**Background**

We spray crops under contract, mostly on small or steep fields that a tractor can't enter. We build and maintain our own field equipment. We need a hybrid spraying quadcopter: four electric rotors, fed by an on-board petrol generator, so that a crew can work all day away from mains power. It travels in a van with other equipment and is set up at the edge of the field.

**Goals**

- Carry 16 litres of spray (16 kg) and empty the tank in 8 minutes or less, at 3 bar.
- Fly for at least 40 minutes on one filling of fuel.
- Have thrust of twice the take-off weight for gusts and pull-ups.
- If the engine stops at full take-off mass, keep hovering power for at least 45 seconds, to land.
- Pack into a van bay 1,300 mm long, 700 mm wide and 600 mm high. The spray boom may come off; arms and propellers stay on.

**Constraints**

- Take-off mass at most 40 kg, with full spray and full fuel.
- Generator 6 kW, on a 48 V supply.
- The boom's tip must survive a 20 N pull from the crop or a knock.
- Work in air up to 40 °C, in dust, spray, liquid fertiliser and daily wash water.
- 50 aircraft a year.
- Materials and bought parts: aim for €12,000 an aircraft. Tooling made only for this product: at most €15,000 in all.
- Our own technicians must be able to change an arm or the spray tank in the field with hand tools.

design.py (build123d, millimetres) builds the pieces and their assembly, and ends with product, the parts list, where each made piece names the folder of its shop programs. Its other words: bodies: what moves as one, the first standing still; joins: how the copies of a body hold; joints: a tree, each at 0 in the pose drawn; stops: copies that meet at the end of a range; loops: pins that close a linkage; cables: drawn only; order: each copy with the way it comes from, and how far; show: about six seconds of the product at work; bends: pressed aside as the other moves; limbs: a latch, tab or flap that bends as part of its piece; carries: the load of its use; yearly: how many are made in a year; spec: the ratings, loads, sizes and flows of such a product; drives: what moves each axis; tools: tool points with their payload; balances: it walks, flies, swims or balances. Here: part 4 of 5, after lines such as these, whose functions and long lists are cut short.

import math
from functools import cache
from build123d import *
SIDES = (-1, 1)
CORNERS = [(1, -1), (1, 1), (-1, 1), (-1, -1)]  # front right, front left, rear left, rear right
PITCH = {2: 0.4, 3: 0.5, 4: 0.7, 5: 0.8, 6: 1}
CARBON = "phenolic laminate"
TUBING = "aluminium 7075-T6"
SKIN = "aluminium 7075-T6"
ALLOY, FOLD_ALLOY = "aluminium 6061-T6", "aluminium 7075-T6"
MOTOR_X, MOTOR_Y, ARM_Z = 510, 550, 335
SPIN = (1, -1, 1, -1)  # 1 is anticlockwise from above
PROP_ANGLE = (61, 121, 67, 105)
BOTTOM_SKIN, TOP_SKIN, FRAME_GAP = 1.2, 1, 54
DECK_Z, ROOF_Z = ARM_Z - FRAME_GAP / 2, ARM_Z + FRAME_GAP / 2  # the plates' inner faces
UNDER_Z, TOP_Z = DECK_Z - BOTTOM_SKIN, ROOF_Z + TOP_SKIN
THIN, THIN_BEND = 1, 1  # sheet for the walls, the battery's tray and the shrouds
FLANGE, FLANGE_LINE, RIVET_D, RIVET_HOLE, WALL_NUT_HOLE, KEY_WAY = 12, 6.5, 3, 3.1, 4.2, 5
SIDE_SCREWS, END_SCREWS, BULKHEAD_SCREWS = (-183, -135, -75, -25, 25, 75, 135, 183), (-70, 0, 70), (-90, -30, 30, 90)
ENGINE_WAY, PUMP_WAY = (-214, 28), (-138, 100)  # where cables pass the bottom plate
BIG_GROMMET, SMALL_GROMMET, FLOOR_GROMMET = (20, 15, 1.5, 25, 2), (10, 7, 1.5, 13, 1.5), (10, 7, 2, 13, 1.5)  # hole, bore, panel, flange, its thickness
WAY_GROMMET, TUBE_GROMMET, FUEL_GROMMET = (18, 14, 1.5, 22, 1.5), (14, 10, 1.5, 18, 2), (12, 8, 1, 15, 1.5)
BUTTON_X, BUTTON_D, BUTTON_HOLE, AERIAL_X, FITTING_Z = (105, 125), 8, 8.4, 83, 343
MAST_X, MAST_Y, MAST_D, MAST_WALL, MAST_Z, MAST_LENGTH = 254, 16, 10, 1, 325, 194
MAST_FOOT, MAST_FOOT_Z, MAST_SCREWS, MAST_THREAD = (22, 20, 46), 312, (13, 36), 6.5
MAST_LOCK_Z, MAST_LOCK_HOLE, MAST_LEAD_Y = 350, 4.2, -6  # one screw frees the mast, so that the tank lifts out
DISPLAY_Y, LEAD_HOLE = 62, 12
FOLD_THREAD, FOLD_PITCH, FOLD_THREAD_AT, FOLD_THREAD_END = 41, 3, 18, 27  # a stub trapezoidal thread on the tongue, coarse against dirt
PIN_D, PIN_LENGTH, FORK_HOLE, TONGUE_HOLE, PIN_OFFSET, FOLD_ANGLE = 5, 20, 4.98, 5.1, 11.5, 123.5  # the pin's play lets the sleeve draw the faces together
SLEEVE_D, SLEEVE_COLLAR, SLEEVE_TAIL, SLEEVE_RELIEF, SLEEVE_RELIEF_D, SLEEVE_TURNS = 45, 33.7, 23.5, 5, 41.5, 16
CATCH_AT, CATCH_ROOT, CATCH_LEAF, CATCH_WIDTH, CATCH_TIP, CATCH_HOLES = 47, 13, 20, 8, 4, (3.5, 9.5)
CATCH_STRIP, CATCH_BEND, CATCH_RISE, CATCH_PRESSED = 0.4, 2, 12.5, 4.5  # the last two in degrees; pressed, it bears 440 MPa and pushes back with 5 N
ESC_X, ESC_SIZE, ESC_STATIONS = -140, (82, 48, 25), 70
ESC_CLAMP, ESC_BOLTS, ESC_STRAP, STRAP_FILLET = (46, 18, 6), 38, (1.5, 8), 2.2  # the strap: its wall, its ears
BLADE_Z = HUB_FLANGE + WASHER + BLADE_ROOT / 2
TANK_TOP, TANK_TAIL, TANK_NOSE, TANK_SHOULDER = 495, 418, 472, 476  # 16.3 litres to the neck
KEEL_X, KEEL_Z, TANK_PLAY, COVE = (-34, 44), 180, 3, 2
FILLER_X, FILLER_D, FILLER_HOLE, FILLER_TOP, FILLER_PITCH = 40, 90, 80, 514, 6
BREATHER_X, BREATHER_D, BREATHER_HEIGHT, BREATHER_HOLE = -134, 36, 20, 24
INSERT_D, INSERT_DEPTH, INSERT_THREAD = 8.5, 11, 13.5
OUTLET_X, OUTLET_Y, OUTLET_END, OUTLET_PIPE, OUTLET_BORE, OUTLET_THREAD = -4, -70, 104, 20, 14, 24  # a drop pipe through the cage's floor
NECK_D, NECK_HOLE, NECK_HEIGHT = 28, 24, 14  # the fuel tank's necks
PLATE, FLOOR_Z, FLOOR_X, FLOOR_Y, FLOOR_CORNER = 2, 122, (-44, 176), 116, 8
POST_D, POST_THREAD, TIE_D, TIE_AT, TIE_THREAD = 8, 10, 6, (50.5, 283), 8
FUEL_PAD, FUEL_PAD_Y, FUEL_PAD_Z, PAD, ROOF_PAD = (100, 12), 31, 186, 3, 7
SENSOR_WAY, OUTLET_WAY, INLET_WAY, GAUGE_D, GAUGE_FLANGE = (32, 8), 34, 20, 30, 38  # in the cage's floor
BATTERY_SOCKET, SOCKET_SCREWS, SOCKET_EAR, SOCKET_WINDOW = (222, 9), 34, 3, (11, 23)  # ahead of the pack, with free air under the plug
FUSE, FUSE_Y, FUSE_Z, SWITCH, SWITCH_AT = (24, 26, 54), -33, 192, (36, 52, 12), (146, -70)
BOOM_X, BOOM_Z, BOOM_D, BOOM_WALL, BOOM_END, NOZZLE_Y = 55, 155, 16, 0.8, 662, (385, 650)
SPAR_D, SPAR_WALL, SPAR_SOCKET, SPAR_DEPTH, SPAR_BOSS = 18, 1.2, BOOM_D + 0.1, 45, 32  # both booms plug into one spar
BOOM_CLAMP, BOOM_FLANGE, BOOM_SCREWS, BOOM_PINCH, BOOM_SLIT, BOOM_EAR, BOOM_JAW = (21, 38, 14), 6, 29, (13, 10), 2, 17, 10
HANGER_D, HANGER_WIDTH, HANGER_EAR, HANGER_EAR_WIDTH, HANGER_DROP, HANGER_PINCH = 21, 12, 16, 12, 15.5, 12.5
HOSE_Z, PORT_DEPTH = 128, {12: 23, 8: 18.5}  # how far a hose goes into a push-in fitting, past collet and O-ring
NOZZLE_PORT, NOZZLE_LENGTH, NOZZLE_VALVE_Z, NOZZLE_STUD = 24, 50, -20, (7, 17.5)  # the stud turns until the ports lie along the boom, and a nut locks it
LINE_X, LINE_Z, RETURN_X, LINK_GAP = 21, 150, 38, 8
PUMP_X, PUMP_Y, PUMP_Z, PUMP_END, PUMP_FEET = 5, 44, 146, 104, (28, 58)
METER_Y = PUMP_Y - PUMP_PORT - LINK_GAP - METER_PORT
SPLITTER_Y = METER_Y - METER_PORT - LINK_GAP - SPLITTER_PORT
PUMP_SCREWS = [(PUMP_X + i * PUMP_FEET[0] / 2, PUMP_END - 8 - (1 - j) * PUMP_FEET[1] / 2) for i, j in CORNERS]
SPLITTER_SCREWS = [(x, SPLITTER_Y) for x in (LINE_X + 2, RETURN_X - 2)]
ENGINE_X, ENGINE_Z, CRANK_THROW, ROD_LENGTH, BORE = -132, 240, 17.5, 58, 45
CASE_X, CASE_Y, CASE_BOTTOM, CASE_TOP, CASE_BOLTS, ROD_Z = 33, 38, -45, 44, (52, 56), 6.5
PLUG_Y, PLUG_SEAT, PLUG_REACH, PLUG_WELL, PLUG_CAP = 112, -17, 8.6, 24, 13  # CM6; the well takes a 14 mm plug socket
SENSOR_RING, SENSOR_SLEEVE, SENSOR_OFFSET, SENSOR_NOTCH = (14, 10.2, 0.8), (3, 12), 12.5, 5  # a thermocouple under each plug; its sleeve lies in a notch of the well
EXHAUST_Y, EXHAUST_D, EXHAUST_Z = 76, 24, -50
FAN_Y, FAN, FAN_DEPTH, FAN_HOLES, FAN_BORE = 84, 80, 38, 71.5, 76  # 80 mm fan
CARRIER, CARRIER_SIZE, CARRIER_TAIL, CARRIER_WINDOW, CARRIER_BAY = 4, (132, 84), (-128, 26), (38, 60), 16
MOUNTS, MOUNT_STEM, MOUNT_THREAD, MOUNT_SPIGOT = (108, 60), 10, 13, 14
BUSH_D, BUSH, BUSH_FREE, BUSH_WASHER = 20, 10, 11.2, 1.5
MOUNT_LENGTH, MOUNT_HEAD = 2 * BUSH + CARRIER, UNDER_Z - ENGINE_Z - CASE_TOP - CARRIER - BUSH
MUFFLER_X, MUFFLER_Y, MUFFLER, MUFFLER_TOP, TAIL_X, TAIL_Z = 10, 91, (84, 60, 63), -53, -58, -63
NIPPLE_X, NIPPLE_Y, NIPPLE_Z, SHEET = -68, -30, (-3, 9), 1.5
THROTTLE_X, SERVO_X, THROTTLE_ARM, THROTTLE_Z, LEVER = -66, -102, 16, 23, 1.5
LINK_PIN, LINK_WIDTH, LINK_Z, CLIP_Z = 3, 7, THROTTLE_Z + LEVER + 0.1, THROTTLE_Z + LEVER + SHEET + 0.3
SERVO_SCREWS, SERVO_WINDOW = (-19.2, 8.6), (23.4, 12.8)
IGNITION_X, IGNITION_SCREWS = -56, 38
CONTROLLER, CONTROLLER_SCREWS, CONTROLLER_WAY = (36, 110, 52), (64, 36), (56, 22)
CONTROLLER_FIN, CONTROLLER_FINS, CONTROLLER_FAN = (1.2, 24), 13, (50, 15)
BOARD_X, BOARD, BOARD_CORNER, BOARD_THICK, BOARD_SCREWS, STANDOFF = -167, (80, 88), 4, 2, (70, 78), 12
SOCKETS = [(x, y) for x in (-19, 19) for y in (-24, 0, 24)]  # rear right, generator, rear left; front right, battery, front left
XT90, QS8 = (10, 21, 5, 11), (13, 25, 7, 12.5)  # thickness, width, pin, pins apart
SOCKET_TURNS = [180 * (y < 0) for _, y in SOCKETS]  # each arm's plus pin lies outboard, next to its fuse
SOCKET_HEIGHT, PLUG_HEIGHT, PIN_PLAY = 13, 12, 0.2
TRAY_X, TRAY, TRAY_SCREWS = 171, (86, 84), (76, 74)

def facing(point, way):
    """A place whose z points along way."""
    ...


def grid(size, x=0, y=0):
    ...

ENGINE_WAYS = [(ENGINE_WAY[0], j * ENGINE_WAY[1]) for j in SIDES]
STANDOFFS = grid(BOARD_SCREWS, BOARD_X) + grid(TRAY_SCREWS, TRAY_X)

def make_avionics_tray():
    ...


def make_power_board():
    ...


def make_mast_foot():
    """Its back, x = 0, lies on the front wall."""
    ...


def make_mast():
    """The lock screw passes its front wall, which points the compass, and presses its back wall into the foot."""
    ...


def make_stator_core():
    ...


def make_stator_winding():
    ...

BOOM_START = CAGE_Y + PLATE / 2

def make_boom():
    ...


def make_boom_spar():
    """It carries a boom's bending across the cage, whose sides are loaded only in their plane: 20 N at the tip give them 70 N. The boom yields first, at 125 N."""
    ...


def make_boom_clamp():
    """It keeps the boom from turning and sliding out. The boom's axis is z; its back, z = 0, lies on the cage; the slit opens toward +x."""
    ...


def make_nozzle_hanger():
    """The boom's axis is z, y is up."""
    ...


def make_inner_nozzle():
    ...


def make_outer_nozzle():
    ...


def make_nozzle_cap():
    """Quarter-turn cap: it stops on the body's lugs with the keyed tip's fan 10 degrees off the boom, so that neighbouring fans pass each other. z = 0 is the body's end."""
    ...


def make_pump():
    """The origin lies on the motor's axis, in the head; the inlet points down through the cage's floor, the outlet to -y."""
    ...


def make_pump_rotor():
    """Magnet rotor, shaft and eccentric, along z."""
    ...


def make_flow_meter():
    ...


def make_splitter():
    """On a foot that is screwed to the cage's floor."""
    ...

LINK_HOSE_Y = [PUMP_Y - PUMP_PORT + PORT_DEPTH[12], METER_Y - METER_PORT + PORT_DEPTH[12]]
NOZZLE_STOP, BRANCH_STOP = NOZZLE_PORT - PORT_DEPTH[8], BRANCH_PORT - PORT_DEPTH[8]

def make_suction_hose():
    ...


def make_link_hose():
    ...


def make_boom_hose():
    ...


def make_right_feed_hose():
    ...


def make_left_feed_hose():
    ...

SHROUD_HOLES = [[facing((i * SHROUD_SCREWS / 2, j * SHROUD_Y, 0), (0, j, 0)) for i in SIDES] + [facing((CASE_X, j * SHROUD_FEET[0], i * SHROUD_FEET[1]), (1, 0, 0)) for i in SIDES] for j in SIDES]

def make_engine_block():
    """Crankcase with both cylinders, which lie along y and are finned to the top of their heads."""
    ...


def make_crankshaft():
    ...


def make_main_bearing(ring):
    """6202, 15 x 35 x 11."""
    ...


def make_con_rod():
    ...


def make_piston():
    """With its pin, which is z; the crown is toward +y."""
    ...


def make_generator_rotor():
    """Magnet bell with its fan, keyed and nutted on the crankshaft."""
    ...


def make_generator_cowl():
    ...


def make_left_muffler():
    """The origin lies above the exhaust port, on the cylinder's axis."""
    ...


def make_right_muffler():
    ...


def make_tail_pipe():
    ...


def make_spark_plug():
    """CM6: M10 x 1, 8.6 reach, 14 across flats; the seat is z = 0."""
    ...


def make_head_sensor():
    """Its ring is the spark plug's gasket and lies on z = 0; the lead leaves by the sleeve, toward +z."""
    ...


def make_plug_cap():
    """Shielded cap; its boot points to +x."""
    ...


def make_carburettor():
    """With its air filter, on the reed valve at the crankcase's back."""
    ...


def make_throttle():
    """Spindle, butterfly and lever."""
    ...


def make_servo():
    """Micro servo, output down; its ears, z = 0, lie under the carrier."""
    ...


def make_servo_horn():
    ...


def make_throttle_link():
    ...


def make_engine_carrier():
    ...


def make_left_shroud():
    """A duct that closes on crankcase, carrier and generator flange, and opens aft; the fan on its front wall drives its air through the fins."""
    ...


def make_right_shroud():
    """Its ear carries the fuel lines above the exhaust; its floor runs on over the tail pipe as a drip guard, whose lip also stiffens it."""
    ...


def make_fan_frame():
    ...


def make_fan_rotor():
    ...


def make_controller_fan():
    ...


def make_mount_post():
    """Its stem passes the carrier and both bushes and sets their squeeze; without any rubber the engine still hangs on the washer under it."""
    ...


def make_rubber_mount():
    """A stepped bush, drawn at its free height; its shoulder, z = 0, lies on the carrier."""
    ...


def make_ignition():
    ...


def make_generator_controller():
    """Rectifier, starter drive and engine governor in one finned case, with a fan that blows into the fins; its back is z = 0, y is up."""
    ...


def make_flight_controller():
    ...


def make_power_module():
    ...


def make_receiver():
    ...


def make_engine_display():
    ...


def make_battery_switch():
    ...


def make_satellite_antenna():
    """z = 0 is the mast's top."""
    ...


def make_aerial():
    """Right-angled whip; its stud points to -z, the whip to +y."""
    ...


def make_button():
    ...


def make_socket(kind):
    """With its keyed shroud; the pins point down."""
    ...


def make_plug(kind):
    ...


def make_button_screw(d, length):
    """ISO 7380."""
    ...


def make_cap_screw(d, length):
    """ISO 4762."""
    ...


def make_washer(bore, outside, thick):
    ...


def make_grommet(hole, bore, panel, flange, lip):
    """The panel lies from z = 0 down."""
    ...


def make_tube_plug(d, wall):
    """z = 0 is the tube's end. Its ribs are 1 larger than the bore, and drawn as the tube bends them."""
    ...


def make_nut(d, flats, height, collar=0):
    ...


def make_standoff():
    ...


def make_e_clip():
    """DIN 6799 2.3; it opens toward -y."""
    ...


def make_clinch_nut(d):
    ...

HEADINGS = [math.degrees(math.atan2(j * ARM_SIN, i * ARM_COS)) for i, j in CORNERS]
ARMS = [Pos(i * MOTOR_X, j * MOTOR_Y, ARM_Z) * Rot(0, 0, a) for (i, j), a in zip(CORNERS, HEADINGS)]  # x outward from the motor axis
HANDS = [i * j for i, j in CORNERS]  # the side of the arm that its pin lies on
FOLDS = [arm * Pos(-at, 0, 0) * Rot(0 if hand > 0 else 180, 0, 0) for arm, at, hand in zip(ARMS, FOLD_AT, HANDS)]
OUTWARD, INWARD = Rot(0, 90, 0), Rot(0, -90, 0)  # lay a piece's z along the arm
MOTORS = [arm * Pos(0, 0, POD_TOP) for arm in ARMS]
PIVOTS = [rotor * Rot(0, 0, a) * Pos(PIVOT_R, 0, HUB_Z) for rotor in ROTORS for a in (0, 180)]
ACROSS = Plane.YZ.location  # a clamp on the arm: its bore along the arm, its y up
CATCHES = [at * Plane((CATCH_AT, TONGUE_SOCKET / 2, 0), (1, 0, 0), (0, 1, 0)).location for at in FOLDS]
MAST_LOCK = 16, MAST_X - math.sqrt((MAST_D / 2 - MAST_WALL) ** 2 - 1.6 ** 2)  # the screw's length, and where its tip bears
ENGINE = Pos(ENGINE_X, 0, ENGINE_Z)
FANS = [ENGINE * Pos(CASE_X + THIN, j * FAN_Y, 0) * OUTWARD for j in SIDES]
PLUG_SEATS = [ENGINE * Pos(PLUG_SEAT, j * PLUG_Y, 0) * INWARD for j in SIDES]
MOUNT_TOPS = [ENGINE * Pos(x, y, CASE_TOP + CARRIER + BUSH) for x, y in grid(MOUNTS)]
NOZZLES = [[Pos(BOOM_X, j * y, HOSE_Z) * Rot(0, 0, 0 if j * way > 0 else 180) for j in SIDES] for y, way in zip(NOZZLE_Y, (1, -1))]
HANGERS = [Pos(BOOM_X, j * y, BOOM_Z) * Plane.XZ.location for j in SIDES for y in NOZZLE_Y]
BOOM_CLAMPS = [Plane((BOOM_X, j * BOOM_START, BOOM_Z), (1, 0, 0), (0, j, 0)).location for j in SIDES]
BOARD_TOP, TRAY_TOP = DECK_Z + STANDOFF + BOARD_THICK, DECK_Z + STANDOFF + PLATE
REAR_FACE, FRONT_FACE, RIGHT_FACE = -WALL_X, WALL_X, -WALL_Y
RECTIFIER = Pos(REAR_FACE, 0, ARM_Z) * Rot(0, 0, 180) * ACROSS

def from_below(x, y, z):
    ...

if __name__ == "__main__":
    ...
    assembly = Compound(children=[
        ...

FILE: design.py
        from_below(*BATTERY_SOCKET, UNDER_Z - SOCKET_HEIGHT) * make_plug(QS8),  # Battery plug-1
        Pos(*SWITCH_AT, DECK_Z) * make_battery_switch(),  # Battery switch-1

        Pos(PUMP_X, PUMP_Y, PUMP_Z) * make_pump(),  # Pump-1
        facing((PUMP_X, PUMP_END - 4, PUMP_Z), (0, -1, 0)) * make_pump_rotor(),  # Pump rotor-1
        *[from_below(x, y, FLOOR_Z - PLATE) * make_button_screw(4, 8) for x, y in PUMP_SCREWS + SPLITTER_SCREWS],  # Pump screw
        Pos(LINE_X, METER_Y, LINE_Z) * make_flow_meter(),  # Flow meter-1
        Pos(LINE_X, SPLITTER_Y, LINE_Z) * make_splitter(),  # Splitter-1
        *[facing((LINE_X, y, LINE_Z), (0, -1, 0)) * make_link_hose() for y in LINK_HOSE_Y],  # Link hose
        Pos(0, 0, 0) * make_suction_hose(),  # Suction hose-1
        Pos(0, 0, 0) * make_right_feed_hose(),  # Right feed hose-1
        Pos(0, 0, 0) * make_left_feed_hose(),  # Left feed hose-1
        *[facing((BOOM_X, j * (NOZZLE_Y[0] + NOZZLE_STOP), HOSE_Z), (0, j, 0)) * make_boom_hose() for j in SIDES],  # Boom hose
        *[at * make_boom_clamp() for at in BOOM_CLAMPS],  # Boom clamp
        *[at * from_below(0, j * BOOM_SCREWS / 2, -PLATE) * make_button_screw(4, 8) for at in BOOM_CLAMPS for j in SIDES],  # Boom clamp screw
        *[at * facing((BOOM_PINCH[0], BOOM_JAW, BOOM_PINCH[1]), (0, 1, 0)) * make_cap_screw(3, 16) for at in BOOM_CLAMPS],  # Boom pinch screw
        facing((BOOM_X, -BOOM_START, BOOM_Z), (0, 1, 0)) * make_boom_spar(),  # Boom spar-1
        *[at * Pos(0, 0, -SPAR_DEPTH) * make_boom() for at in BOOM_CLAMPS],  # Boom
        *[at * Pos(0, 0, BOOM_END - BOOM_START) * make_tube_plug(BOOM_D, BOOM_WALL) for at in BOOM_CLAMPS],  # Boom plug
        *[at * make_nozzle_hanger() for at in HANGERS],  # Nozzle hanger
        *[at * facing((HANGER_EAR_WIDTH / 2, HANGER_PINCH, 0), (1, 0, 0)) * make_cap_screw(3, 12) for at in HANGERS],  # Hanger screw
        *[at * make_inner_nozzle() for at in NOZZLES[0]],  # Inner nozzle
        *[at * make_outer_nozzle() for at in NOZZLES[1]],  # Outer nozzle
        *[at * facing((0, -HANGER_DROP, 0), (0, -1, 0)) * make_nut(6, 10, 3.2) for at in HANGERS],  # Nozzle nut
        *[at * Pos(0, 0, -NOZZLE_LENGTH) * make_nozzle_cap() for at in NOZZLES[0] + NOZZLES[1]],  # Nozzle cap

        ENGINE * make_engine_block(),  # Engine block-1
        ENGINE * make_crankshaft(),  # Crankshaft-1
        *[ENGINE * Pos(0, 0, z) * make_main_bearing("outer") for z in (-30, 19)],  # Main bearing outer ring
        *[ENGINE * Pos(0, 0, z) * make_main_bearing("inner") for z in (-30, 19)],  # Main bearing inner ring
        *[ENGINE * Pos(0, j * CRANK_THROW, j * ROD_Z) * Rot(0, 0, 90 - 90 * j) * make_con_rod() for j in SIDES],  # Con rod
        *[ENGINE * Pos(0, j * (CRANK_THROW + ROD_LENGTH), 0) * Rot(0, 0, 90 - 90 * j) * make_piston() for j in SIDES],  # Piston
        ENGINE * Pos(0, 0, -77) * make_stator_core(),  # Generator core-1
        ENGINE * Pos(0, 0, -77) * make_stator_winding(),  # Generator winding-1
        ENGINE * make_generator_rotor(),  # Generator rotor-1
        ENGINE * make_generator_cowl(),  # Generator cowl-1
        ENGINE * make_carburettor(),  # Carburettor-1
        ENGINE * Pos(THROTTLE_X, 0, 0) * make_throttle(),  # Throttle-1
        ENGINE * Pos(0, -EXHAUST_Y, 0) * make_right_muffler(),  # Right muffler-1
        ENGINE * Pos(0, EXHAUST_Y, 0) * make_left_muffler(),  # Left muffler-1
        *[ENGINE * Pos(TAIL_X, j * MUFFLER_Y, TAIL_Z) * INWARD * make_tail_pipe() for j in SIDES],  # Tail pipe
        *[seat * make_head_sensor() for seat in PLUG_SEATS],  # Head sensor
        *[seat * Pos(0, 0, SENSOR_RING[2]) * make_spark_plug() for seat in PLUG_SEATS],  # Spark plug
        *[seat * Pos(0, 0, SENSOR_RING[2] + PLUG_CAP) * make_plug_cap() for seat in PLUG_SEATS],  # Plug cap
        ENGINE * Pos(0, 0, CASE_TOP) * make_engine_carrier(),  # Engine carrier-1
        *[ENGINE * Pos(x, y, CASE_TOP + CARRIER) * make_button_screw(5, 14) for x, y in grid(CASE_BOLTS)],  # Engine screw
        *[at * make_mount_post() for at in MOUNT_TOPS],  # Mount post
        *[at * side * make_rubber_mount() for side in (Pos(0, 0, -BUSH), from_below(0, 0, BUSH - MOUNT_LENGTH)) for at in MOUNT_TOPS],  # Rubber mount
        *[at * from_below(0, 0, -MOUNT_LENGTH) * make_washer(6.4, BUSH_D, BUSH_WASHER) for at in MOUNT_TOPS],  # Safety washer
        *[at * from_below(0, 0, -MOUNT_LENGTH - BUSH_WASHER) * make_button_screw(6, 12) for at in MOUNT_TOPS],  # Lower mount screw
        *[Pos(x, y, DECK_Z) * make_washer(6.4, 12, 1.6) for x, y in grid(MOUNTS, ENGINE_X)],  # Mount washer
        *[Pos(x, y, DECK_Z + 1.6) * make_button_screw(6, 12) for x, y in grid(MOUNTS, ENGINE_X)],  # Upper mount screw
        ENGINE * Pos(SERVO_X, 0, CASE_TOP) * make_servo(),  # Throttle servo-1
        ENGINE * Pos(SERVO_X, 0, 0) * make_servo_horn(),  # Servo horn-1
        *[ENGINE * from_below(SERVO_X + x, 0, CASE_TOP - 2.5) * make_cap_screw(2, 6) for x in SERVO_SCREWS],  # Servo screw
        ENGINE * Pos(SERVO_X, THROTTLE_ARM, LINK_Z) * make_throttle_link(),  # Throttle link-1
        *[ENGINE * Pos(x, THROTTLE_ARM, CLIP_Z) * make_e_clip() for x in (SERVO_X, THROTTLE_X)],  # Link clip
        ENGINE * Pos(IGNITION_X, 0, CASE_TOP + CARRIER) * make_ignition(),  # Ignition-1
        *[ENGINE * Pos(IGNITION_X + i * IGNITION_SCREWS / 2, 0, CASE_TOP + CARRIER + 3) * make_button_screw(3, 8) for i in SIDES],  # Ignition screw
        ENGINE * make_right_shroud(),  # Right shroud-1
        ENGINE * make_left_shroud(),  # Left shroud-1
        *[ENGINE * hole * Pos(0, 0, THIN) * make_button_screw(4, 8) for side in SHROUD_HOLES for hole in side],  # Shroud screw
        *[fan * from_below(x, y, -THIN) * make_clinch_nut(4) for fan in FANS for x, y in grid((FAN_HOLES, FAN_HOLES))],  # Clinch nut
        *[fan * make_fan_frame() for fan in FANS],  # Fan frame
        *[fan * make_fan_rotor() for fan in FANS],  # Fan rotor
        *[fan * Pos(x, y, FAN_DEPTH) * make_cap_screw(4, 45) for fan in FANS for x, y in grid((FAN_HOLES, FAN_HOLES))],  # Fan screw
        RECTIFIER * make_generator_controller(),  # Generator controller-1
        RECTIFIER * Pos(0, 0, CONTROLLER[0]) * make_controller_fan(),  # Controller fan-1
        *[facing((REAR_FACE + THIN, y, z), (1, 0, 0)) * make_button_screw(4, 8) for y, z in grid(CONTROLLER_SCREWS, 0, ARM_Z)],  # Rectifier screw

        *[Pos(x, y, DECK_Z) * make_standoff() for x, y in STANDOFFS],  # Standoff
        *[from_below(x, y, UNDER_Z) * make_button_screw(3, 6) for x, y in STANDOFFS],  # Standoff screw
        *[Pos(x, y, BOARD_TOP if x < 0 else TRAY_TOP) * make_button_screw(3, 6) for x, y in STANDOFFS],  # Standoff screw
        Pos(BOARD_X, 0, DECK_Z + STANDOFF) * make_power_board(),  # Power board-1
        *[Pos(BOARD_X + x, y, BOARD_TOP) * Rot(0, 0, a) * make_socket(XT90) for (x, y), a in zip(SOCKETS, SOCKET_TURNS) if y],  # Power socket
        *[Pos(BOARD_X + x, y, BOARD_TOP + SOCKET_HEIGHT) * Rot(0, 0, a) * make_plug(XT90) for (x, y), a in zip(SOCKETS, SOCKET_TURNS) if y],  # Power plug
        *[Pos(BOARD_X + x, y, BOARD_TOP) * make_socket(QS8) for x, y in SOCKETS if not y],  # Main socket
        *[Pos(BOARD_X + x, y, BOARD_TOP + SOCKET_HEIGHT) * make_plug(QS8) for x, y in SOCKETS if not y],  # Main plug
        *[Pos(x, y, DECK_Z) * make_grommet(*BIG_GROMMET) for x, y in ENGINE_WAYS],  # Engine grommet
        Pos(*PUMP_WAY, DECK_Z) * make_grommet(*SMALL_GROMMET),  # Lead grommet-1
        Pos(FRONT_FACE, MAST_LEAD_Y, ARM_Z) * OUTWARD * make_grommet(*SMALL_GROMMET),  # Lead grommet-2
        Pos(*SENSOR_WAY, FLOOR_Z) * make_grommet(*FLOOR_GROMMET),  # Floor grommet-1
        Pos(TRAY_X, 0, DECK_Z + STANDOFF) * make_avionics_tray(),  # Avionics tray-1
        Pos(TRAY_X - 16, 0, TRAY_TOP) * make_flight_controller(),  # Flight controller-1
        Pos(TRAY_X + 29, 16, TRAY_TOP) * make_power_module(),  # Power module-1
        Pos(TRAY_X + 29, -16, TRAY_TOP) * make_receiver(),  # Receiver-1
        Pos(FRONT_FACE, MAST_Y, MAST_FOOT_Z) * make_mast_foot(),  # Mast foot-1
        *[facing((FRONT_FACE - THIN, y, z), (-1, 0, 0)) * make_button_screw(3, 6) for y, z in grid(MAST_SCREWS, MAST_Y, ARM_Z)],  # Mast screw
        Pos(MAST_X, MAST_Y, MAST_Z) * make_mast(),  # Mast-1

        Pos(sum(MAST_LOCK), MAST_Y, MAST_LOCK_Z) * OUTWARD * make_cap_screw(4, MAST_LOCK[0]),  # Mast lock screw-1
        Pos(MAST_X, MAST_Y, MAST_Z + MAST_LENGTH) * make_satellite_antenna(),  # Satellite antenna-1
        Pos(FRONT_FACE, DISPLAY_Y, ARM_Z) * ACROSS * make_engine_display(),  # Engine display-1
        Pos(AERIAL_X, RIGHT_FACE, FITTING_Z) * Plane.XZ.location * make_aerial(),  # Aerial-1
        facing((AERIAL_X, RIGHT_FACE + THIN, FITTING_Z), (0, 1, 0)) * make_nut(6, 10, 3.2),  # Aerial nut-1
        Pos(BUTTON_X[0], RIGHT_FACE, FITTING_Z) * Plane.XZ.location * make_button(),  # Start button-1
        Pos(BUTTON_X[1], RIGHT_FACE, FITTING_Z) * Plane.XZ.location * make_button(),  # Kill button-1
        *[facing((x, RIGHT_FACE + sheets * THIN, FITTING_Z), (0, 1, 0)) * make_nut(BUTTON_D, 13, 4) for x, sheets in zip(BUTTON_X, (1, 2))],  # Button nut
    ])


# ---------------------------------------------------------------- the product

def made(folder, material, finish, **more):
    return {"folder": folder, "material": material, "finish": finish, **more}


def unit(name, material, finish, grams, **more):
    return {"bought": name, "material": material, "finish": finish, "grams": grams, **more}


def standard(name, finish):
    return {"bought": name, "finish": finish}


def stainless(name):
    """A4-70, against spray, fertiliser and wash water."""
    return {"bought": name, "material": "stainless steel 316", "finish": STAINLESS}


def thread(male, d, start, end, pitch=None):
    return {"male": male, "d": d, "pitch": pitch or PITCH[d], "from": list(start), "to": list(end)}


def axial(male, d, z0, z1, pitch=None):
    return thread(male, d, (0, 0, z0), (0, 0, z1), pitch)


def tapped(d, places, z0, z1):
    return [thread(False, d, (x, y, z0), (x, y, z1)) for x, y in places]


def at(place, x=0.0, y=0.0, z=0.0):
    return [round(v, 3) for v in (place * Pos(x, y, z)).position]


def way(place, x=0.0, y=0.0, z=0.0):
    return [round(v, 6) + 0.0 for v in (place * Pos(x, y, z)).position - place.position]


def copies(name, count, first=1):
    return [f"{name}-{n}" for n in range(first, first + count)]


def share(name, k, count=1):
    """The copies that belong to arm k."""
    return copies(name, count, k * count + 1)


def one(name, k):
    return f"{name}-{k + 1}"


def put(names, source=None, travel=30, **more):
    return {"put": [names] if isinstance(names, str) else names, **({"from": list(source), "travel": travel} if source else {}), **more}


ABOVE, BELOW, AHEAD, BEHIND, LEFT, RIGHT = (0, 0, 1), (0, 0, -1), (1, 0, 0), (-1, 0, 0), (0, 1, 0), (0, -1, 0)
BLACK, ANODISED, STAINLESS = "#17171a plastic", "#1c1c1f anodised aluminium", "stainless steel"
ENGINE_UNIT = "two-stroke twin generator set 111 cc, 48 V 6 kW, with starter motor winding"
MOTOR_KIT = "frameless outrunner motor kit 96 x 18, 95 rpm/V, 48 V 120 A"
PUMP_UNIT = "diaphragm pump with brushless motor 48 V 60 W, 5 L/min, 5 bar, with its driver and brass inserts in the feet"
SERVO_UNIT = "digital micro servo 23 x 12, 5 V, metal gears, 0.37 N m"
FAN_UNIT = "sealed high-pressure fan with brushless motor 80 x 38, 48 V 100 W, 21000 rpm, 290 m3/h, 2300 Pa, with speed input"
CONTROLLER_UNIT = "generator controller 48 V 135 A with CAN: synchronous rectifier, starter drive, governor with two thermocouple inputs and two 3 A fan outputs, charge regulator, 150 A output fuse, sealed fan with brushless motor 50 x 15, 12 V 4 W"
ARM_NAMES = ["front right", "front left", "rear left", "rear right"]
STUBS, ARM_TUBES = (copies(f"Front {n}", 2) + copies(f"Rear {n}", 2) for n in ("stub", "arm tube"))
BLADES = [f"Blade {'CCW' if SPIN[n // 2] > 0 else 'CW'}-{n // 4 * 2 + n % 2 + 1}" for n in range(8)]
SKIDS = [f"Skid-{1 if j < 0 else 2}" for _, j in CORNERS]
NOZZLE_BODIES = ["Inner nozzle-1", "Outer nozzle-1", "Inner nozzle-2", "Outer nozzle-2"]
NOZZLE_CAPS = ["Nozzle cap-1", "Nozzle cap-3", "Nozzle cap-2", "Nozzle cap-4"]
NOZZLE_THREAD = [axial(True, 6, *NOZZLE_STUD)]

pieces = {
    **{name: made(name.lower().replace(" ", "_"), CARBON, BLACK) for name in ("Avionics tray", "Cage floor", "Cage side", "Cage end")},
    **{name: made(name.lower().replace(" ", "_"), SKIN, ANODISED) for name in ("Bottom plate", "Top plate")},
    **{name: made(name.lower().replace(" ", "_"), TUBING, ANODISED) for name in ("Front stub", "Rear stub", "Front arm tube", "Rear arm tube", "Boom", "Boom spar", "Mast")},
    **{name: made(name.lower().replace(" ", "_"), FOLD_ALLOY, ANODISED) for name in ("Fold fork", "Fold tongue")},
    **{name: made(name.lower().replace(" ", "_"), ALLOY, ANODISED) for name in (
        "Lower clamp", "Upper clamp", "Frame post", "Skid seat", "Skid cap", "Motor mount", "Controller clamp", "Controller strap", "Motor base", "Motor bell", "Propeller hub", "Hub cap",
        "Boom clamp", "Nozzle hanger", "Mast foot", "Engine carrier", "Mount post", "Rear post", "Cage tie")},
    "Lock catch": made("lock_catch", "stainless spring steel 301", STAINLESS),
    "Fold liner": made("fold_liner", "PA12", BLACK),
    "Lock sleeve": made("lock_sleeve", ALLOY, "#3a3a3e anodised aluminium"),
    "Front post": made("front_post", ALLOY, "#b3261a anodised aluminium"),
    "Outer spacer": made("outer_spacer", ALLOY, "aluminium"),
    "Bearing spacer": made("bearing_spacer", FOLD_ALLOY, "aluminium"),
    "Motor shaft": made("motor_shaft", "stainless steel 303", STAINLESS),
    "Skid": made("skid", ALLOY, "black paint"),
    "Skid foot": made("skid_foot", "rubber EPDM", "#7c1a17 rubber"),
    "Mount cap": made("mount_cap", "PA12", BLACK),
    "Tank pad": made("tank_pad", "foam", "black foam"),
    "Fuel pad": made("fuel_pad", "foam", "black foam"),
    "Roof pad": made("roof_pad", "foam", "black foam"),
    "Spray tank": made("spray_tank", "HDPE", "#f7f7fb plastic"),
    "Fuel tank": made("fuel_tank", "HDPE", "#e9e4d2 plastic"),
    **{name: made(name.lower().replace(" ", "_"), "aluminium 5052-H32", ANODISED) for name in (
        "Right wall", "Left wall", "Front wall", "Rear wall", "Bulkhead", "Right shroud", "Left shroud", "Heat shield", "Battery tray")},
    "Throttle link": made("throttle_link", "stainless steel 304", STAINLESS),
    "Power board": made("power_board", "FR4", "black"),

    "Stator core": unit(MOTOR_KIT, "electrical steel", "steel", 400),
    "Stator winding": unit(MOTOR_KIT, "copper", "copper", 190),
    "Magnet ring": unit(MOTOR_KIT, "steel and NdFeB", "nickel", 150),
    "Bearing outer ring": standard("BEARING 6001", "steel"),
    "Bearing inner ring": standard("BEARING 6001", "steel"),
    "Speed controller": unit("brushless speed controller 12S 120 A, potted", "aluminium", ANODISED, 170, threads=tapped(3, grid((ESC_STATIONS, ESC_BOLTS)), 0, 11)),
    "Blade CCW": unit("folding propeller blade 36 x 11.5 inch, anticlockwise", "carbon-filled PA6", "#2c3a63 plastic", 105),
    "Blade CW": unit("folding propeller blade 36 x 11.5 inch, clockwise", "carbon-filled PA6", "#2c3a63 plastic", 105),
    "Blade washer": unit("ptfe washer M6, 6.2 x 24 x 0.5", "PTFE", "white plastic", 0.5),
    "Pivot screw": unit("shoulder screw 6 x 20, M5, ISO 7379, stainless A4-80", "stainless steel 316", STAINLESS, 8.2, threads=[axial(True, 5, -2.4, -9.5)]),
    "Pivot collar": unit("steel spacer 6.2 x 10 x 3", "stainless steel", STAINLESS, 1.1),
    "Hinge pin": unit("hardened dowel pin 5 m6 x 20, stainless C1, ISO 8734", "stainless steel 420", STAINLESS, 3),
    "Wall rivet": {"bought": f"RIVET {RIVET_D}x{BOTTOM_SKIN + THIN:g}", "material": "aluminium 5052-H32", "finish": ANODISED},
    "Tank washer": unit("large or penny washer M4, 14 x 1, stainless A4", "stainless steel 316", STAINLESS, 1.1),
    "Arm clip": unit("spring tool clip for a 30 mm tube, plastic-coated, holds 40 N", "spring steel", "black paint", 7, flexible=True),
    "Cable bush": unit("nylon snap bush for a 13 mm hole", "PA6", BLACK, 0.5, flexible=True),
    **{name: unit(f"rubber grommet for a {hole} mm hole, {hole} x {bore}, {panel} mm panel", material, "black rubber", grams, flexible=True)
       for name, (hole, bore, panel, _, _), material, grams in (("Engine grommet", BIG_GROMMET, "rubber", 2), ("Lead grommet", SMALL_GROMMET, "rubber", 0.5),
                                                                ("Bulkhead grommet", WAY_GROMMET, "rubber", 1), ("Floor grommet", FLOOR_GROMMET, "rubber", 0.5),
                                                                ("Tube grommet", TUBE_GROMMET, "rubber", 1.1), ("Fuel grommet", FUEL_GROMMET, "rubber FKM", 0.8))},
    "Skid plug": unit("ribbed tube plug 18 x 1.2", "LDPE", BLACK, 1.5),
    "Boom plug": unit("ribbed tube plug 16 x 0.8", "LDPE", BLACK, 1),
    "Sleeve O-ring": standard("ORING 33x1.5", "black rubber"),

    "Engine block": unit(ENGINE_UNIT, "aluminium", "#55565a aluminium", 2300, threads=[
        *tapped(5, grid(CASE_BOLTS), CASE_TOP, CASE_TOP - 12),
        *[thread(False, 4, at(hole), at(hole, z=-9)) for side in SHROUD_HOLES for hole in side],
        *[thread(False, 10, (PLUG_SEAT, j * PLUG_Y, 0), (PLUG_SEAT + PLUG_REACH, j * PLUG_Y, 0), 1) for j in SIDES]]),
    "Crankshaft": unit(ENGINE_UNIT, "alloy steel", "steel", 640),
    "Main bearing outer ring": unit(ENGINE_UNIT, "bearing steel", "steel", 32),
    "Main bearing inner ring": unit(ENGINE_UNIT, "bearing steel", "steel", 14),
    "Con rod": unit(ENGINE_UNIT, "alloy steel", "steel", 45),
    "Piston": unit(ENGINE_UNIT, "aluminium", "aluminium", 85),
    "Generator core": unit(ENGINE_UNIT, "electrical steel", "steel", 520),
    "Generator winding": unit(ENGINE_UNIT, "copper", "copper", 380),
    "Generator rotor": unit(ENGINE_UNIT, "steel and NdFeB", "blackened steel", 760),
    "Generator cowl": unit(ENGINE_UNIT, "aluminium", "black paint", 110),
    "Carburettor": unit(ENGINE_UNIT, "aluminium", "#2a2a2c paint", 220),
    "Throttle": unit(ENGINE_UNIT, "brass", "brass", 6),
    **{name: unit(ENGINE_UNIT, "stainless steel", "#211d1a paint", 260) for name in ("Right muffler", "Left muffler")},
    "Tail pipe": unit(ENGINE_UNIT, "stainless steel", "#e6e2d6 paint", 35),
    "Spark plug": unit("spark plug M10 x 1, CM6", "steel and ceramic", "nickel", 18, threads=[axial(True, 10, 0, -PLUG_REACH, 1)]),
    "Head sensor": unit("cylinder-head thermocouple type K, ring for a 10 mm spark plug, with a braided lead for 400 C", "copper", "nickel", 1.3),
    "Plug cap": unit("shielded spark plug cap", "silicone", "black rubber", 25),
    "Ignition": unit("twin capacitor-discharge ignition 8 V 8 W", "aluminium", "aluminium", 70),
    "Generator controller": unit(CONTROLLER_UNIT, "aluminium", ANODISED, 470, threads=tapped(4, grid(CONTROLLER_SCREWS), 0, 9)),
    "Controller fan": unit(CONTROLLER_UNIT, "PBT-GF30", "dark grey plastic", 10),
    "Rubber mount": unit("stepped isolator bush 20 x 11, bore 10, for a 14 mm hole, NBR 40 Shore A", "rubber NBR", "black rubber", 3),
    "Safety washer": unit("large or penny washer M6, 20 x 1.5, stainless A4", "stainless steel 316", STAINLESS, 3.3),
    "Throttle servo": unit(SERVO_UNIT, "aluminium", BLACK, 18),
    "Servo horn": unit(SERVO_UNIT, "acetal (POM)", "white plastic", 1),
    "Fan frame": unit(FAN_UNIT, "PBT-GF30", BLACK, 160),
    "Fan rotor": unit(FAN_UNIT, "PBT-GF30", "dark grey plastic", 85),
    "Fuel bung": unit("fuel tank bung 28 with union ring, gasket, clunk pickup, shut-off cock, return, and roof vent with roll-over valve", "aluminium", "aluminium", 40,
                      threads=[axial(False, NECK_D, 0, -8, 3)]),
    "Fuel cap": unit("fuel tank screw cap 28 with gasket", "PA6", BLACK, 8, threads=[axial(False, NECK_D, 0, -10, 3)]),
    "Fuel gauge": unit("ultrasonic level sensor 5 V, sealed, with a gel face", "ABS", BLACK, 15),

    "Filler neck": unit("spin-weld tank neck 90", "HDPE", "#f7f7fb plastic", 50, threads=[axial(True, FILLER_D, FILLER_TOP - TANK_TOP, FILLER_TOP - TANK_TOP - 16, FILLER_PITCH)]),
    "Breather neck": unit("spin-weld tank neck 36", "HDPE", "#f7f7fb plastic", 15, threads=[axial(True, BREATHER_D, BREATHER_HEIGHT, BREATHER_HEIGHT - 15, 3)]),
    "Fuel neck": unit("spin-weld tank neck 28", "HDPE", "#e9e4d2 plastic", 6, threads=[axial(True, NECK_D, NECK_HEIGHT, 4, 3)]),
    "Tank outlet": unit("spin-weld tank outlet 24 with a 76 mm drop pipe", "HDPE", "white plastic", 15, threads=[axial(True, OUTLET_THREAD, KEEL_Z - OUTLET_END, KEEL_Z - OUTLET_END - 10, 3)]),
    "Filler cap": unit("tank screw cap 90 with gasket", "PP", "#f7f7fb plastic", 55, threads=[axial(False, FILLER_D, 0, -16, FILLER_PITCH)]),
    "Breather cap": unit("tank breather cap 36 with gasket and one-way valve, air in only", "PP", BLACK, 10, threads=[axial(False, BREATHER_D, 0, -15, 3)]),
    **{name: unit(f"NBR foam tube {bore} x {PAD}, {FUEL_PAD[0]} long", "foam", "black foam", grams) for name, bore, grams in (("Spar sleeve", SPAR_D, 2), ("Tie sleeve", TIE_D, 1))},
    "Tank insert": unit("blind heat-set insert M4 with flange, barbs 9.5 for a hole of 8.5", "stainless steel", STAINLESS, 8, threads=[axial(False, 4, 0, INSERT_THREAD)]),
    "Strainer": unit("suction strainer 50 mesh with union nut 24, gasket, screw-off bowl and drain cock, push-in 12", "PP", BLACK, 35, threads=[axial(False, OUTLET_THREAD, 0, 8, 3)]),
    "Pump": unit(PUMP_UNIT, "PA6-GF30", BLACK, 270, threads=tapped(4, [(x - PUMP_X, y - PUMP_Y) for x, y in PUMP_SCREWS], FLOOR_Z - PUMP_Z, FLOOR_Z - PUMP_Z + 7)),
    "Pump rotor": unit(PUMP_UNIT, "steel and NdFeB", "steel", 70),
    "Flow meter": unit("turbine flow meter 5 V, 0.3 to 6 L/min, push-in 12", "acetal (POM)", "white plastic", 30),
    "Splitter": unit("push-in manifold 12 to 2 x 8, with brass inserts in its foot", "PBT-GF30", BLACK, 26,
                     threads=tapped(4, [(x - LINE_X, 0) for x, _ in SPLITTER_SCREWS], FLOOR_Z - LINE_Z, FLOOR_Z - LINE_Z + 9)),
    **{name: unit("polyurethane hose 12 x 9", "TPU", "#e8e8e4 plastic", grams, flexible=True) for name, grams in (("Suction hose", 9), ("Link hose", 3))},
    **{name: unit("polyurethane hose 8 x 5.4", "TPU", "#e8e8e4 plastic", grams, flexible=True) for name, grams in (("Right feed hose", 10), ("Left feed hose", 15), ("Boom hose", 8))},
    "Inner nozzle": unit("spray nozzle body with anti-drip valve, bayonet end and M6 stud, through, push-in 8", "PA6-GF30", BLACK, 28, threads=NOZZLE_THREAD),
    "Outer nozzle": unit("spray nozzle body with anti-drip valve, bayonet end and M6 stud, end, push-in 8", "PA6-GF30", BLACK, 26, threads=NOZZLE_THREAD),
    "Nozzle cap": unit("quarter-turn nozzle cap with gasket, keyed flat-fan tip 110-015 and tip strainer 100 mesh", "acetal (POM)", "#27b57a plastic", 6),

    "Battery": unit("lithium polymer battery 12S 44.4 V 3.3 Ah 75C in a hard case, with protection and thermistor", "cells in an ABS case", BLACK, 930),
    "Battery strap": unit("hook-and-loop strap 20", "fabric", "#c8401c fabric", 8, flexible=True),
    "Battery fuse": unit("MIDI fuse 58 V 200 A in a covered holder", "PBT-GF30", BLACK, 35),
    "Battery switch": unit("solid-state battery switch 60 V 250 A in both directions, with current sensor and CAN, potted", "aluminium", ANODISED, 60),
    "Battery socket": unit("QS8 anti-spark panel socket 150 A, 300 A for 10 s, with two signal pins", "PA6 and copper", BLACK, 20),
    "Battery plug": unit("QS8 anti-spark plug 150 A, 300 A for 10 s, with two signal pins", "PA6 and copper", BLACK, 16),
    "Main socket": unit("QS8 board socket 150 A, 300 A for 10 s", "PA6 and copper", BLACK, 16),
    "Main plug": unit("QS8 plug 150 A, 300 A for 10 s, with angled cap", "PA6 and copper", BLACK, 16),
    "Power socket": unit("XT90 board socket 90 A", "PA6 and brass", "#e8b519 plastic", 8),
    "Power plug": unit("XT90 plug 90 A with angled cap", "PA6 and brass", "#e8b519 plastic", 8),
    "Flight controller": unit("crop-spraying flight controller 5 V 4 W", "aluminium", ANODISED, 87),
    "Power module": unit("power module 48 V to 5 V 3 A", "aluminium", ANODISED, 25),
    "Receiver": unit("radio receiver 2.4 GHz 5 V", "ABS", BLACK, 14),
    "Satellite antenna": unit("satellite antenna with compass 5 V", "ABS", "#5a2a33 plastic", 40),
    "Aerial": unit("whip aerial 2.4 GHz, right-angled", "TPE", BLACK, 8, threads=[axial(True, 6, 0, -8)]),
    "Engine display": unit("LED engine display 5 V", "ABS", "#45474d plastic", 10),
    "Start button": unit("sealed push button 8 mm, 5 V", "brass", "dark grey paint", 4, threads=[axial(True, BUTTON_D, 0, -9, 1.25)]),
    "Kill button": unit("sealed latching stop button 8 mm, two poles, 12 V 2 A", "brass", "dark grey paint", 4, threads=[axial(True, BUTTON_D, 0, -9, 1.25)]),
    "Standoff": unit("hexagon standoff M3 x 12, female-female, 5.5 across flats, aluminium", "aluminium", "aluminium", 0.7, threads=[axial(False, 3, 0, STANDOFF)]),

    # Each screw that runs in a tapped hole is set with medium threadlocker, which also seals the aluminium thread.
    **{name: stainless(size) for name, size in {
        "Shield screw": "ISO7380 M3x8", "Socket screw": "ISO7380 M3x10", "Socket nut": "ISO10511 M3", "Tie screw": "ISO7380 M3x8",
        "Wall screw": "ISO7380 M3x5", "Wall nut": "CLINCH M3", "Clamp screw": "ISO4762 M4x30", "Top screw": "ISO7380 M4x8", "Root screw": "ISO7380 M4x16", "Seat screw": "ISO4762 M4x25", "Skid screw": "ISO4762 M3x16",
        "Link clip": "DIN6799 2.3", "Pivot washer": "ISO7089 M5", "Pivot nut": "ISO7040 M5", "Hub screw": "ISO7380 M4x25",
        "Fold screw": "ISO7380 M3x4", "Pinch screw": "ISO4762 M3x12", "Nose screw": "TAPPING 2.9x9.5",
        "Locating screw": "ISO7380 M4x6", "Cap screw": "ISO7380 M3x10", "Controller screw": "ISO4762 M3x35", "Motor screw": "ISO4762 M4x10", "Shaft nut": "ISO10511 M10x1",
        "Tank bolt": "ISO4762 M4x70", "Post screw": "ISO7380 M4x10", "Pump screw": "ISO7380 M4x8", "Boom clamp screw": "ISO7380 M4x8", "Boom pinch screw": "ISO4762 M3x16",
        "Hanger screw": "ISO4762 M3x12", "Nozzle nut": "ISO4035 M6", "Engine screw": "ISO7380 M5x14", "Lower mount screw": "ISO7380 M6x12", "Upper mount screw": "ISO7380 M6x12",
        "Mount washer": "ISO7089 M6", "Servo screw": "ISO4762 M2x6",
        "Ignition screw": "ISO7380 M3x8", "Shroud screw": "ISO7380 M4x8", "Clinch nut": "CLINCH M4", "Fan screw": "ISO4762 M4x45", "Rectifier screw": "ISO7380 M4x8",
        "Arm clip screw": "ISO7380 M3x8", "Arm clip nut": "ISO10511 M3", "Mast lock screw": "ISO4762 M4x16",
        "Standoff screw": "ISO7380 M3x6", "Mast screw": "ISO7380 M3x6", "Aerial nut": "ISO4035 M6", "Button nut": "ISO4035 M8"}.items()},
}

bodies = {"frame": []}
joints, limbs, joins, stops, drives, order = [], [], [], [], [], []
SLEEVE_OPEN = SLEEVE_TURNS * 360  # the sleeve rides on the fork; it leaves the tongue's thread after three turns and slides the rest of the way
BLADE_SWING, BLADE_STOWED, STOW_ASIDE = 106, 84, 8
STOWED = []  # for each arm: the rotor and blades turned so that both blades lie back along it

for k, name in enumerate(ARM_NAMES):
    arm, fold, out, back = ARMS[k], FOLDS[k], way(ARMS[k], x=1), way(ARMS[k], x=-1)
    outer_rings, inner_rings, spacers, washers = share("Bearing outer ring", k, 2), share("Bearing inner ring", k, 2), share("Bearing spacer", k, 2), share("Blade washer", k, 4)
    esc_clamps, pivots, blades = share("Controller strap", k, 2) + share("Controller clamp", k, 2), share("Pivot screw", k, 2), BLADES[2 * k:2 * k + 2]
    catch, liners, (fork_screw, *catch_screws) = one("Lock catch", k), share("Fold liner", k, 2), share("Fold screw", k, 3)
    clip = [one(n, k - 2) for n in ("Arm clip", "Arm clip screw", "Arm clip nut")] if k > 1 else []
    bodies[f"{name} sleeve"] = [one("Lock sleeve", k), one("Sleeve O-ring", k)]
    bodies[f"{name} arm"] = [ARM_TUBES[k], catch, liners[1], *catch_screws, *clip, *esc_clamps, *outer_rings, *share("Pinch screw", k, 2), *share("Cap screw", k, 2), *share("Controller screw", k, 4), *share("Motor screw", k, 4),
                             *share("Tube grommet", k, 2), *[one(n, k) for n in ("Fold tongue", "Motor mount", "Locating screw", "Mount cap", "Speed controller",
                                                   "Nose screw", "Cable bush", "Motor base", "Outer spacer", "Stator core", "Stator winding")]]
    bodies[f"{name} rotor"] = [*inner_rings, *spacers, *washers, *pivots, *share("Pivot collar", k, 2), *share("Pivot washer", k, 2), *share("Pivot nut", k, 2), *share("Hub screw", k, 4),
                               *[one(n, k) for n in ("Motor shaft", "Shaft nut", "Motor bell", "Magnet ring", "Propeller hub", "Hub cap")]]
    turn = round((HEADINGS[k] + 90 + STOW_ASIDE * HANDS[k] - PROP_ANGLE[k]) % 360)
    STOWED.append({f"{name} rotor": turn, f"{name} blade 1": BLADE_STOWED, f"{name} blade 2": -BLADE_STOWED})
    joints += [  # open, the sleeve presses the faces of fork and tongue together; folded, the rear arm's clip grips the front arm, whose motor mount lies behind the rear tube
        {"name": f"{name} lock", "type": "screw", "on": "frame", "moves": f"{name} sleeve", "at": at(fold), "axis": back, "pitch": FOLD_PITCH, "range": [0, SLEEVE_OPEN], "comes_out": True,
         "after": {f"{name} catch": CATCH_PRESSED}, "holds_by": [catch, one("Lock sleeve", k)]},
        {"name": f"{name} fold", "type": "hinge", "on": "frame", "moves": f"{name} arm", "at": at(fold, y=PIN_OFFSET), "axis": way(fold, z=1), "range": [0, FOLD_ANGLE],
         "after": {f"{name} lock": SLEEVE_OPEN, **STOWED[k]}, "holds_by": [one("Fold fork", k), one("Fold tongue", k)]},
        {"name": f"{name} rotor", "type": "hinge", "on": f"{name} arm", "moves": f"{name} rotor", "at": at(MOTORS[k]), "axis": [0, 0, 1]}]
    limbs.append({"name": f"{name} catch", "of": catch, "box": [[-CATCH_LEAF - 1, -CATCH_WIDTH, -1], [-0.5, CATCH_WIDTH, CATCH_LEAF]],
                  "at": at(CATCHES[k]), "axis": way(CATCHES[k], y=-1), "range": [0, CATCH_PRESSED]})
    for n, blade in enumerate(blades):
        bodies[f"{name} blade {n + 1}"] = [blade]
        joints.append({"name": f"{name} blade {n + 1}", "type": "hinge", "on": f"{name} rotor", "moves": f"{name} blade {n + 1}", "at": at(PIVOTS[2 * k + n], z=BLADE_Z),
                       "axis": [0, 0, 1], "range": [-BLADE_SWING, BLADE_SWING], "holds_by": [washers[2 * n + 1], blade]})
    stops += [{"joint": f"{name} fold", "at": angle, "between": [one("Fold tongue", k), one("Fold fork", k)]} for angle in (0, FOLD_ANGLE)]
    stops.append({"joint": f"{name} lock", "at": 0, "between": [one("Lock sleeve", k), one("Fold fork", k)]})
    # 0.10 N m/A: 70 A for good, 120 A for a short while; 95 rpm/V at 44.4 V. Hover asks 4.6 N m at 2400 rpm, full thrust 9 N m at 3300
    drives.append({"joint": f"{name} rotor", "by": [one("Stator core", k), one("Magnet ring", k)], "rated": 7, "peak": 12, "speed": 25000})
    joins += [[STUBS[k], one("Fold fork", k), "glue"], [ARM_TUBES[k], one("Fold tongue", k), "glue"], [one("Hinge pin", k), one("Fold fork", k), "press"],
              [ARM_TUBES[k], one("Motor mount", k), "clamp"], [one("Stator core", k), one("Motor base", k), "glue"], [one("Magnet ring", k), one("Motor bell", k), "glue"],
              [one("Cable bush", k), one("Motor mount", k), "snap"], [one("Skid plug", k), SKIDS[k], "press"], [one("Skid foot", k), SKIDS[k], "press"],
              [one("Motor shaft", k), one("Motor bell", k), "press"], *[[ring, one("Motor base", k), "press"] for ring in outer_rings],
              *[[ARM_TUBES[k], clamp, "clamp"] for clamp in esc_clamps], *[[STUBS[k], clamp, "clamp"] for clamp in (one("Lower clamp", k), one("Upper clamp", k))],
              *[[SKIDS[k], clamp, "clamp"] for clamp in share("Skid seat", k, 2) + share("Skid cap", k, 2)]]
    order += [
        {"group": f"{name} bell", "steps": [put(one("Motor bell", k)), put(one("Magnet ring", k), BELOW), put(one("Motor shaft", k), ABOVE, 55), put(spacers[1], BELOW, 45)]},
        {"group": f"{name} motor", "steps": [
            put(one("Motor base", k)), put([outer_rings[1], inner_rings[1]], BELOW), put([spacers[0], one("Outer spacer", k)], BELOW), put([outer_rings[0], inner_rings[0]], BELOW),
            put([one("Stator core", k), one("Stator winding", k)], ABOVE), put(f"@{name} bell", ABOVE, 50), put(one("Shaft nut", k), BELOW)]},
        {"group": f"{name} pod", "steps": [put(one("Motor mount", k)), put(f"@{name} motor", ABOVE), put(share("Motor screw", k, 4), BELOW, 45),
                                           *[put(part, source, 12) for part, source in zip(clip, [way(arm, y=side * HANDS[k]) for side in (1, 1, -1)])],
                                           put(one("Cable bush", k), BELOW, 45), put(one("Mount cap", k), BELOW), put(share("Cap screw", k, 2), BELOW), put(one("Nose screw", k), out)]},
        {"group": f"{name} outer arm", "steps": [put(one("Fold tongue", k)), put(liners[1], out, 65), put(ARM_TUBES[k], out, 50)]},
        {"group": f"{name} sleeve", "steps": [put(one("Lock sleeve", k)), put(one("Sleeve O-ring", k), back, 10)]},
        {"group": f"{name} arm", "steps": [
            put(one("Fold fork", k)), put(liners[0], back, 85), put(STUBS[k], back, 70), put(f"@{name} outer arm", out), put(one("Hinge pin", k), ABOVE),
            put(f"@{name} sleeve", path=[way(arm, x=-4 * FOLD_PITCH), way(arm, x=-230)], lead=FOLD_PITCH, at=at(fold)),
            put(catch, way(fold, y=1), 10), put([fork_screw, *catch_screws], way(fold, y=1), 10),
            put(f"@{name} pod", out, 65), put(one("Locating screw", k), ABOVE, 10), put(share("Pinch screw", k, 2), ABOVE, 20),
            put(share("Tube grommet", k, 2), ABOVE), put(esc_clamps[2:], ABOVE), put(one("Speed controller", k), ABOVE), put(esc_clamps[:2], BELOW), put(share("Controller screw", k, 4), BELOW, 50)]},
        {"group": f"{name} propeller", "steps": [put(one("Propeller hub", k)), put(washers[::2], ABOVE), put(blades, ABOVE), put(washers[1::2], ABOVE),
                                                 put(one("Hub cap", k), ABOVE), put(share("Pivot collar", k, 2), ABOVE), put(pivots, ABOVE, 35),
                                                 put(share("Pivot washer", k, 2), BELOW), put(share("Pivot nut", k, 2), BELOW)]}]

ENGINE_PARTS = ["Engine block-1", "Crankshaft-1", "Generator core-1", "Generator winding-1", "Generator rotor-1", "Generator cowl-1", "Carburettor-1", "Throttle-1", "Right muffler-1", "Left muffler-1",
                *[n for kind in ("Main bearing outer ring", "Main bearing inner ring", "Con rod", "Piston", "Tail pipe") for n in copies(kind, 2)]]
bodies.update({"crank": ["Crankshaft-1", "Generator rotor-1", *copies("Main bearing inner ring", 2)], "servo horn": ["Servo horn-1", "Link clip-1"], "link": ["Throttle link-1"],
               "butterfly": ["Throttle-1", "Link clip-2"], "pump rotor": ["Pump rotor-1"], "controller fan": ["Controller fan-1"]})
joints += [{"name": "crank", "type": "hinge", "on": "frame", "moves": "crank", "at": at(ENGINE), "axis": [0, 0, 1]},
           {"name": "throttle", "type": "hinge", "on": "frame", "moves": "servo horn", "at": at(ENGINE, SERVO_X, 0, THROTTLE_Z), "axis": [0, 0, 1], "range": [-38, 38]},
           {"name": "link", "type": "hinge", "on": "servo horn", "moves": "link", "at": at(ENGINE, SERVO_X, THROTTLE_ARM, LINK_Z + SHEET / 2), "axis": [0, 0, 1]},
           {"name": "butterfly", "type": "hinge", "on": "frame", "moves": "butterfly", "at": at(ENGINE, THROTTLE_X, 0, 0), "axis": [0, 0, 1]},
           {"name": "pump", "type": "hinge", "on": "frame", "moves": "pump rotor", "at": [PUMP_X, PUMP_END - 20, PUMP_Z], "axis": [0, 1, 0]},
           {"name": "controller fan", "type": "hinge", "on": "frame", "moves": "controller fan", "at": at(RECTIFIER, z=CONTROLLER[0] + CONTROLLER_FAN[1] / 2), "axis": [-1, 0, 0]}]
loops = [{"between": ["link", "butterfly"], "at": at(ENGINE, THROTTLE_X, THROTTLE_ARM, LINK_Z + SHEET / 2), "axis": [0, 0, 1]}]
drives += [{"joint": "crank", "by": ["Generator core-1", "Generator rotor-1"], "rated": 7.2, "peak": 8, "speed": 54000},  # the pistons drive it, 6.8 kW at 9000 rpm; the generator only starts it
           {"joint": "throttle", "by": ["Throttle servo-1", "Servo horn-1"], "rated": 0.12, "peak": 0.37, "speed": 600},
           {"joint": "pump", "by": ["Pump-1", "Pump rotor-1"], "rated": 0.15, "peak": 0.3, "speed": 18000},
           {"joint": "controller fan", "by": ["Generator controller-1", "Controller fan-1"], "rated": 0.002, "peak": 0.004, "speed": 60000}]
for n, (j, side) in enumerate(zip(SIDES, ("right", "left"))):
    bodies.update({f"{side} rod": [one("Con rod", n)], f"{side} piston": [one("Piston", n)], f"{side} fan": [one("Fan rotor", n)]})
    wrist = at(ENGINE, 0, j * (CRANK_THROW + ROD_LENGTH), j * ROD_Z)
    joints += [{"name": f"{side} big end", "type": "hinge", "on": "crank", "moves": f"{side} rod", "at": at(ENGINE, 0, j * CRANK_THROW, j * ROD_Z), "axis": [0, 0, 1]},
               {"name": f"{side} piston", "type": "slide", "on": "frame", "moves": f"{side} piston", "at": wrist, "axis": [0, -j, 0]},
               {"name": f"{side} fan", "type": "hinge", "on": "frame", "moves": f"{side} fan", "at": at(FANS[n], z=FAN_DEPTH / 2), "axis": [1, 0, 0]}]
    loops.append({"between": [f"{side} rod", f"{side} piston"], "at": wrist, "axis": [0, 0, 1]})
    drives.append({"joint": f"{side} fan", "by": [one("Fan frame", n), one("Fan rotor", n)], "rated": 0.035, "peak": 0.05, "speed": 126000})
    shroud = f"{side.capitalize()} shroud-1"
    feed, hangers, nozzles, caps = f"{side.capitalize()} feed hose-1", share("Nozzle hanger", n, 2), NOZZLE_BODIES[2 * n:2 * n + 2], NOZZLE_CAPS[2 * n:2 * n + 2]
    joins += [*[[nut, shroud, "press"] for nut in share("Clinch nut", n, 4)], [one("Plug cap", n), one("Spark plug", n), "press"],
              [one("Boom plug", n), one("Boom", n), "press"], [one("Boom", n), one("Boom clamp", n), "clamp"], *[[hanger, one("Boom", n), "clamp"] for hanger in hangers],
              [feed, "Splitter-1", "press"], [feed, nozzles[0], "press"], *[[one("Boom hose", n), nozzle, "press"] for nozzle in nozzles]]
    order += [{"group": f"{side} nozzle {m + 1}", "steps": [put(nozzles[m]), put(one("Nozzle nut", 2 * n + m), ABOVE),
                                                            put(caps[m], BELOW, 15, turn={"at": at(NOZZLES[m][n]), "axis": [0, 0, 1], "angle": -90})]} for m in range(2)]
    order += [{"group": f"{side} shroud", "steps": [put(shroud), put(share("Clinch nut", n, 4), BEHIND, 10), put([one("Fan frame", n), one("Fan rotor", n)], AHEAD),
                                                    put(share("Fan screw", n, 4), AHEAD, 50), *[put(copies("Fuel grommet", 2, 3), BEHIND)] * (j < 0)]},
              {"group": f"{side} boom", "steps": [put(one("Boom", n)), put(hangers[0], (0, j, 0), 300), put(hangers[1], (0, j, 0)), put(share("Hanger screw", n, 2), AHEAD),
                                                  put(one("Boom plug", n), (0, j, 0)), put(f"@{side} nozzle 1", BELOW), put(f"@{side} nozzle 2", BELOW), put(one("Boom hose", n), in_place="threaded")]}]

WALLS, CAGE_PLATES = ["Right wall-1", "Left wall-1", "Front wall-1", "Rear wall-1", *copies("Bulkhead", 2)], [*copies("Cage side", 2), "Cage end-1"]
NUT_COUNTS = [len(row) for row in (SIDE_SCREWS, END_SCREWS, BULKHEAD_SCREWS) for _ in SIDES]
WALL_NUTS = [copies("Wall nut", count, 1 + sum(NUT_COUNTS[:n])) for n, count in enumerate(NUT_COUNTS)]
joins += [*[[wall, "Bottom plate-1", "glue"] for wall in WALLS], *[[bulkhead, wall, "glue"] for bulkhead in WALLS[4:] for wall in WALLS[:2]],  # epoxy under the riveted flanges; the top plate is only screwed
          *[[nut, wall, "press"] for wall, nuts in zip(WALLS, WALL_NUTS) for nut in nuts],
          *[[plate, "Cage floor-1", "glue"] for plate in CAGE_PLATES], *[[side, "Cage end-1", "glue"] for side in CAGE_PLATES[:2]],
          *[[insert, "Spray tank-1", "press"] for insert in copies("Tank insert", 4)], *[[name, "Spray tank-1", "weld"] for name in ("Filler neck-1", "Breather neck-1", "Tank outlet-1")],
          *[[neck, "Fuel tank-1", "weld"] for neck in copies("Fuel neck", 2)],  # all spin welded
          ["Tank pad-1", "Top plate-1", "glue"], ["Roof pad-1", "Bottom plate-1", "glue"], ["Fuel gauge-1", "Cage floor-1", "glue"], ["Battery tray-1", "Cage end-1", "glue"],
          *[[one("Fuel pad", n), wall, "glue"] for n, wall in enumerate([*copies("Cage side", 2), *2 * ["Cage end-1"]])], ["Spar sleeve-1", "Boom spar-1", "glue"], ["Tie sleeve-1", "Cage tie-1", "glue"],
          *[[hose, fitting, "press"] for hose, *pair in (("Suction hose-1", "Strainer-1", "Pump-1"), ("Link hose-1", "Pump-1", "Flow meter-1"), ("Link hose-2", "Flow meter-1", "Splitter-1"))
            for fitting in pair],
          *[join for kind, count in (("Power", 4), ("Main", 2)) for n in range(count)
            for join in ([one(f"{kind} socket", n), "Power board-1", "solder"], [one(f"{kind} plug", n), one(f"{kind} socket", n), "press"])],
          ["Battery plug-1", "Battery socket-1", "press"], ["Battery strap-1", "Battery-1", "tie"], ["Battery strap-1", "Cage end-1", "tie"],
          *[[name, "Avionics tray-1", "glue"] for name in ("Flight controller-1", "Power module-1", "Receiver-1")], ["Engine display-1", "Front wall-1", "glue"],
          ["Battery fuse-1", "Battery-1", "glue"], ["Battery switch-1", "Bottom plate-1", "glue"],  # these six with foam tape
          ["Satellite antenna-1", "Mast-1", "glue"]]

order += [
    {"group": "board", "steps": [put("Power board-1"), put(copies("Power socket", 4) + copies("Main socket", 2), ABOVE)]},
    {"group": "shield", "steps": [put("Heat shield-1"), put(copies("Fuel grommet", 2), AHEAD)]},
    {"group": "battery", "steps": [put("Battery-1"), put("Battery fuse-1", AHEAD)]},
    *[{"group": f"wall {n + 1}", "steps": [put(wall), put(nuts, BELOW, 5), *more]} for n, (wall, nuts, more) in enumerate(zip(WALLS, WALL_NUTS, (
        [], [], [put(["Mast foot-1", "Engine display-1", "Lead grommet-2"], AHEAD), put(copies("Mast screw", 4), BEHIND)],
        [put(["Generator controller-1", "Controller fan-1"], BEHIND), put(copies("Rectifier screw", 4), AHEAD)],
        [put(copies("Bulkhead grommet", 4), BEHIND)], [put(copies("Bulkhead grommet", 4, 5), AHEAD)])))],
    *[{"group": f"skid {n}", "steps": [put(f"Skid-{n}"), *[put(one("Skid foot", k), along=f"Skid-{n}") for k in ends], *[put(one("Skid plug", k), way(ARMS[k], x=-1), 15) for k in ends]]}
      for n, ends in ((1, (0, 3)), (2, (1, 2)))],

    {"group": "carrier", "steps": [put("Engine carrier-1"), put(copies("Rubber mount", 4), ABOVE), put(copies("Rubber mount", 4, 5), BELOW), put(copies("Mount post", 4), ABOVE, 40),
                                   put(copies("Safety washer", 4), BELOW), put(copies("Lower mount screw", 4), BELOW),
                                   put(["Throttle servo-1", "Servo horn-1"], BELOW), put(copies("Servo screw", 2), BELOW), put("Ignition-1", ABOVE), put(copies("Ignition screw", 2), ABOVE)]},
    {"group": "generator", "steps": [
        put(ENGINE_PARTS), put("@right shroud", RIGHT, 120), put("@left shroud", LEFT, 120), put(copies("Shroud screw", 2), RIGHT), put(copies("Shroud screw", 2, 5), LEFT),
        put(copies("Shroud screw", 2, 3) + copies("Shroud screw", 2, 7), AHEAD, 50),
        put(copies("Head sensor", 2), BEHIND, 50), put(copies("Spark plug", 2), BEHIND, 50), put(copies("Plug cap", 2), BEHIND),
        put("@carrier", ABOVE), put(copies("Engine screw", 4), ABOVE),
        put("Throttle link-1", path=[[0, 0, 4], [0, 10, 0], [-80, 0, 0]]), put(copies("Link clip", 2), path=[[0, 10, 0], [-80, 0, 0]])]},
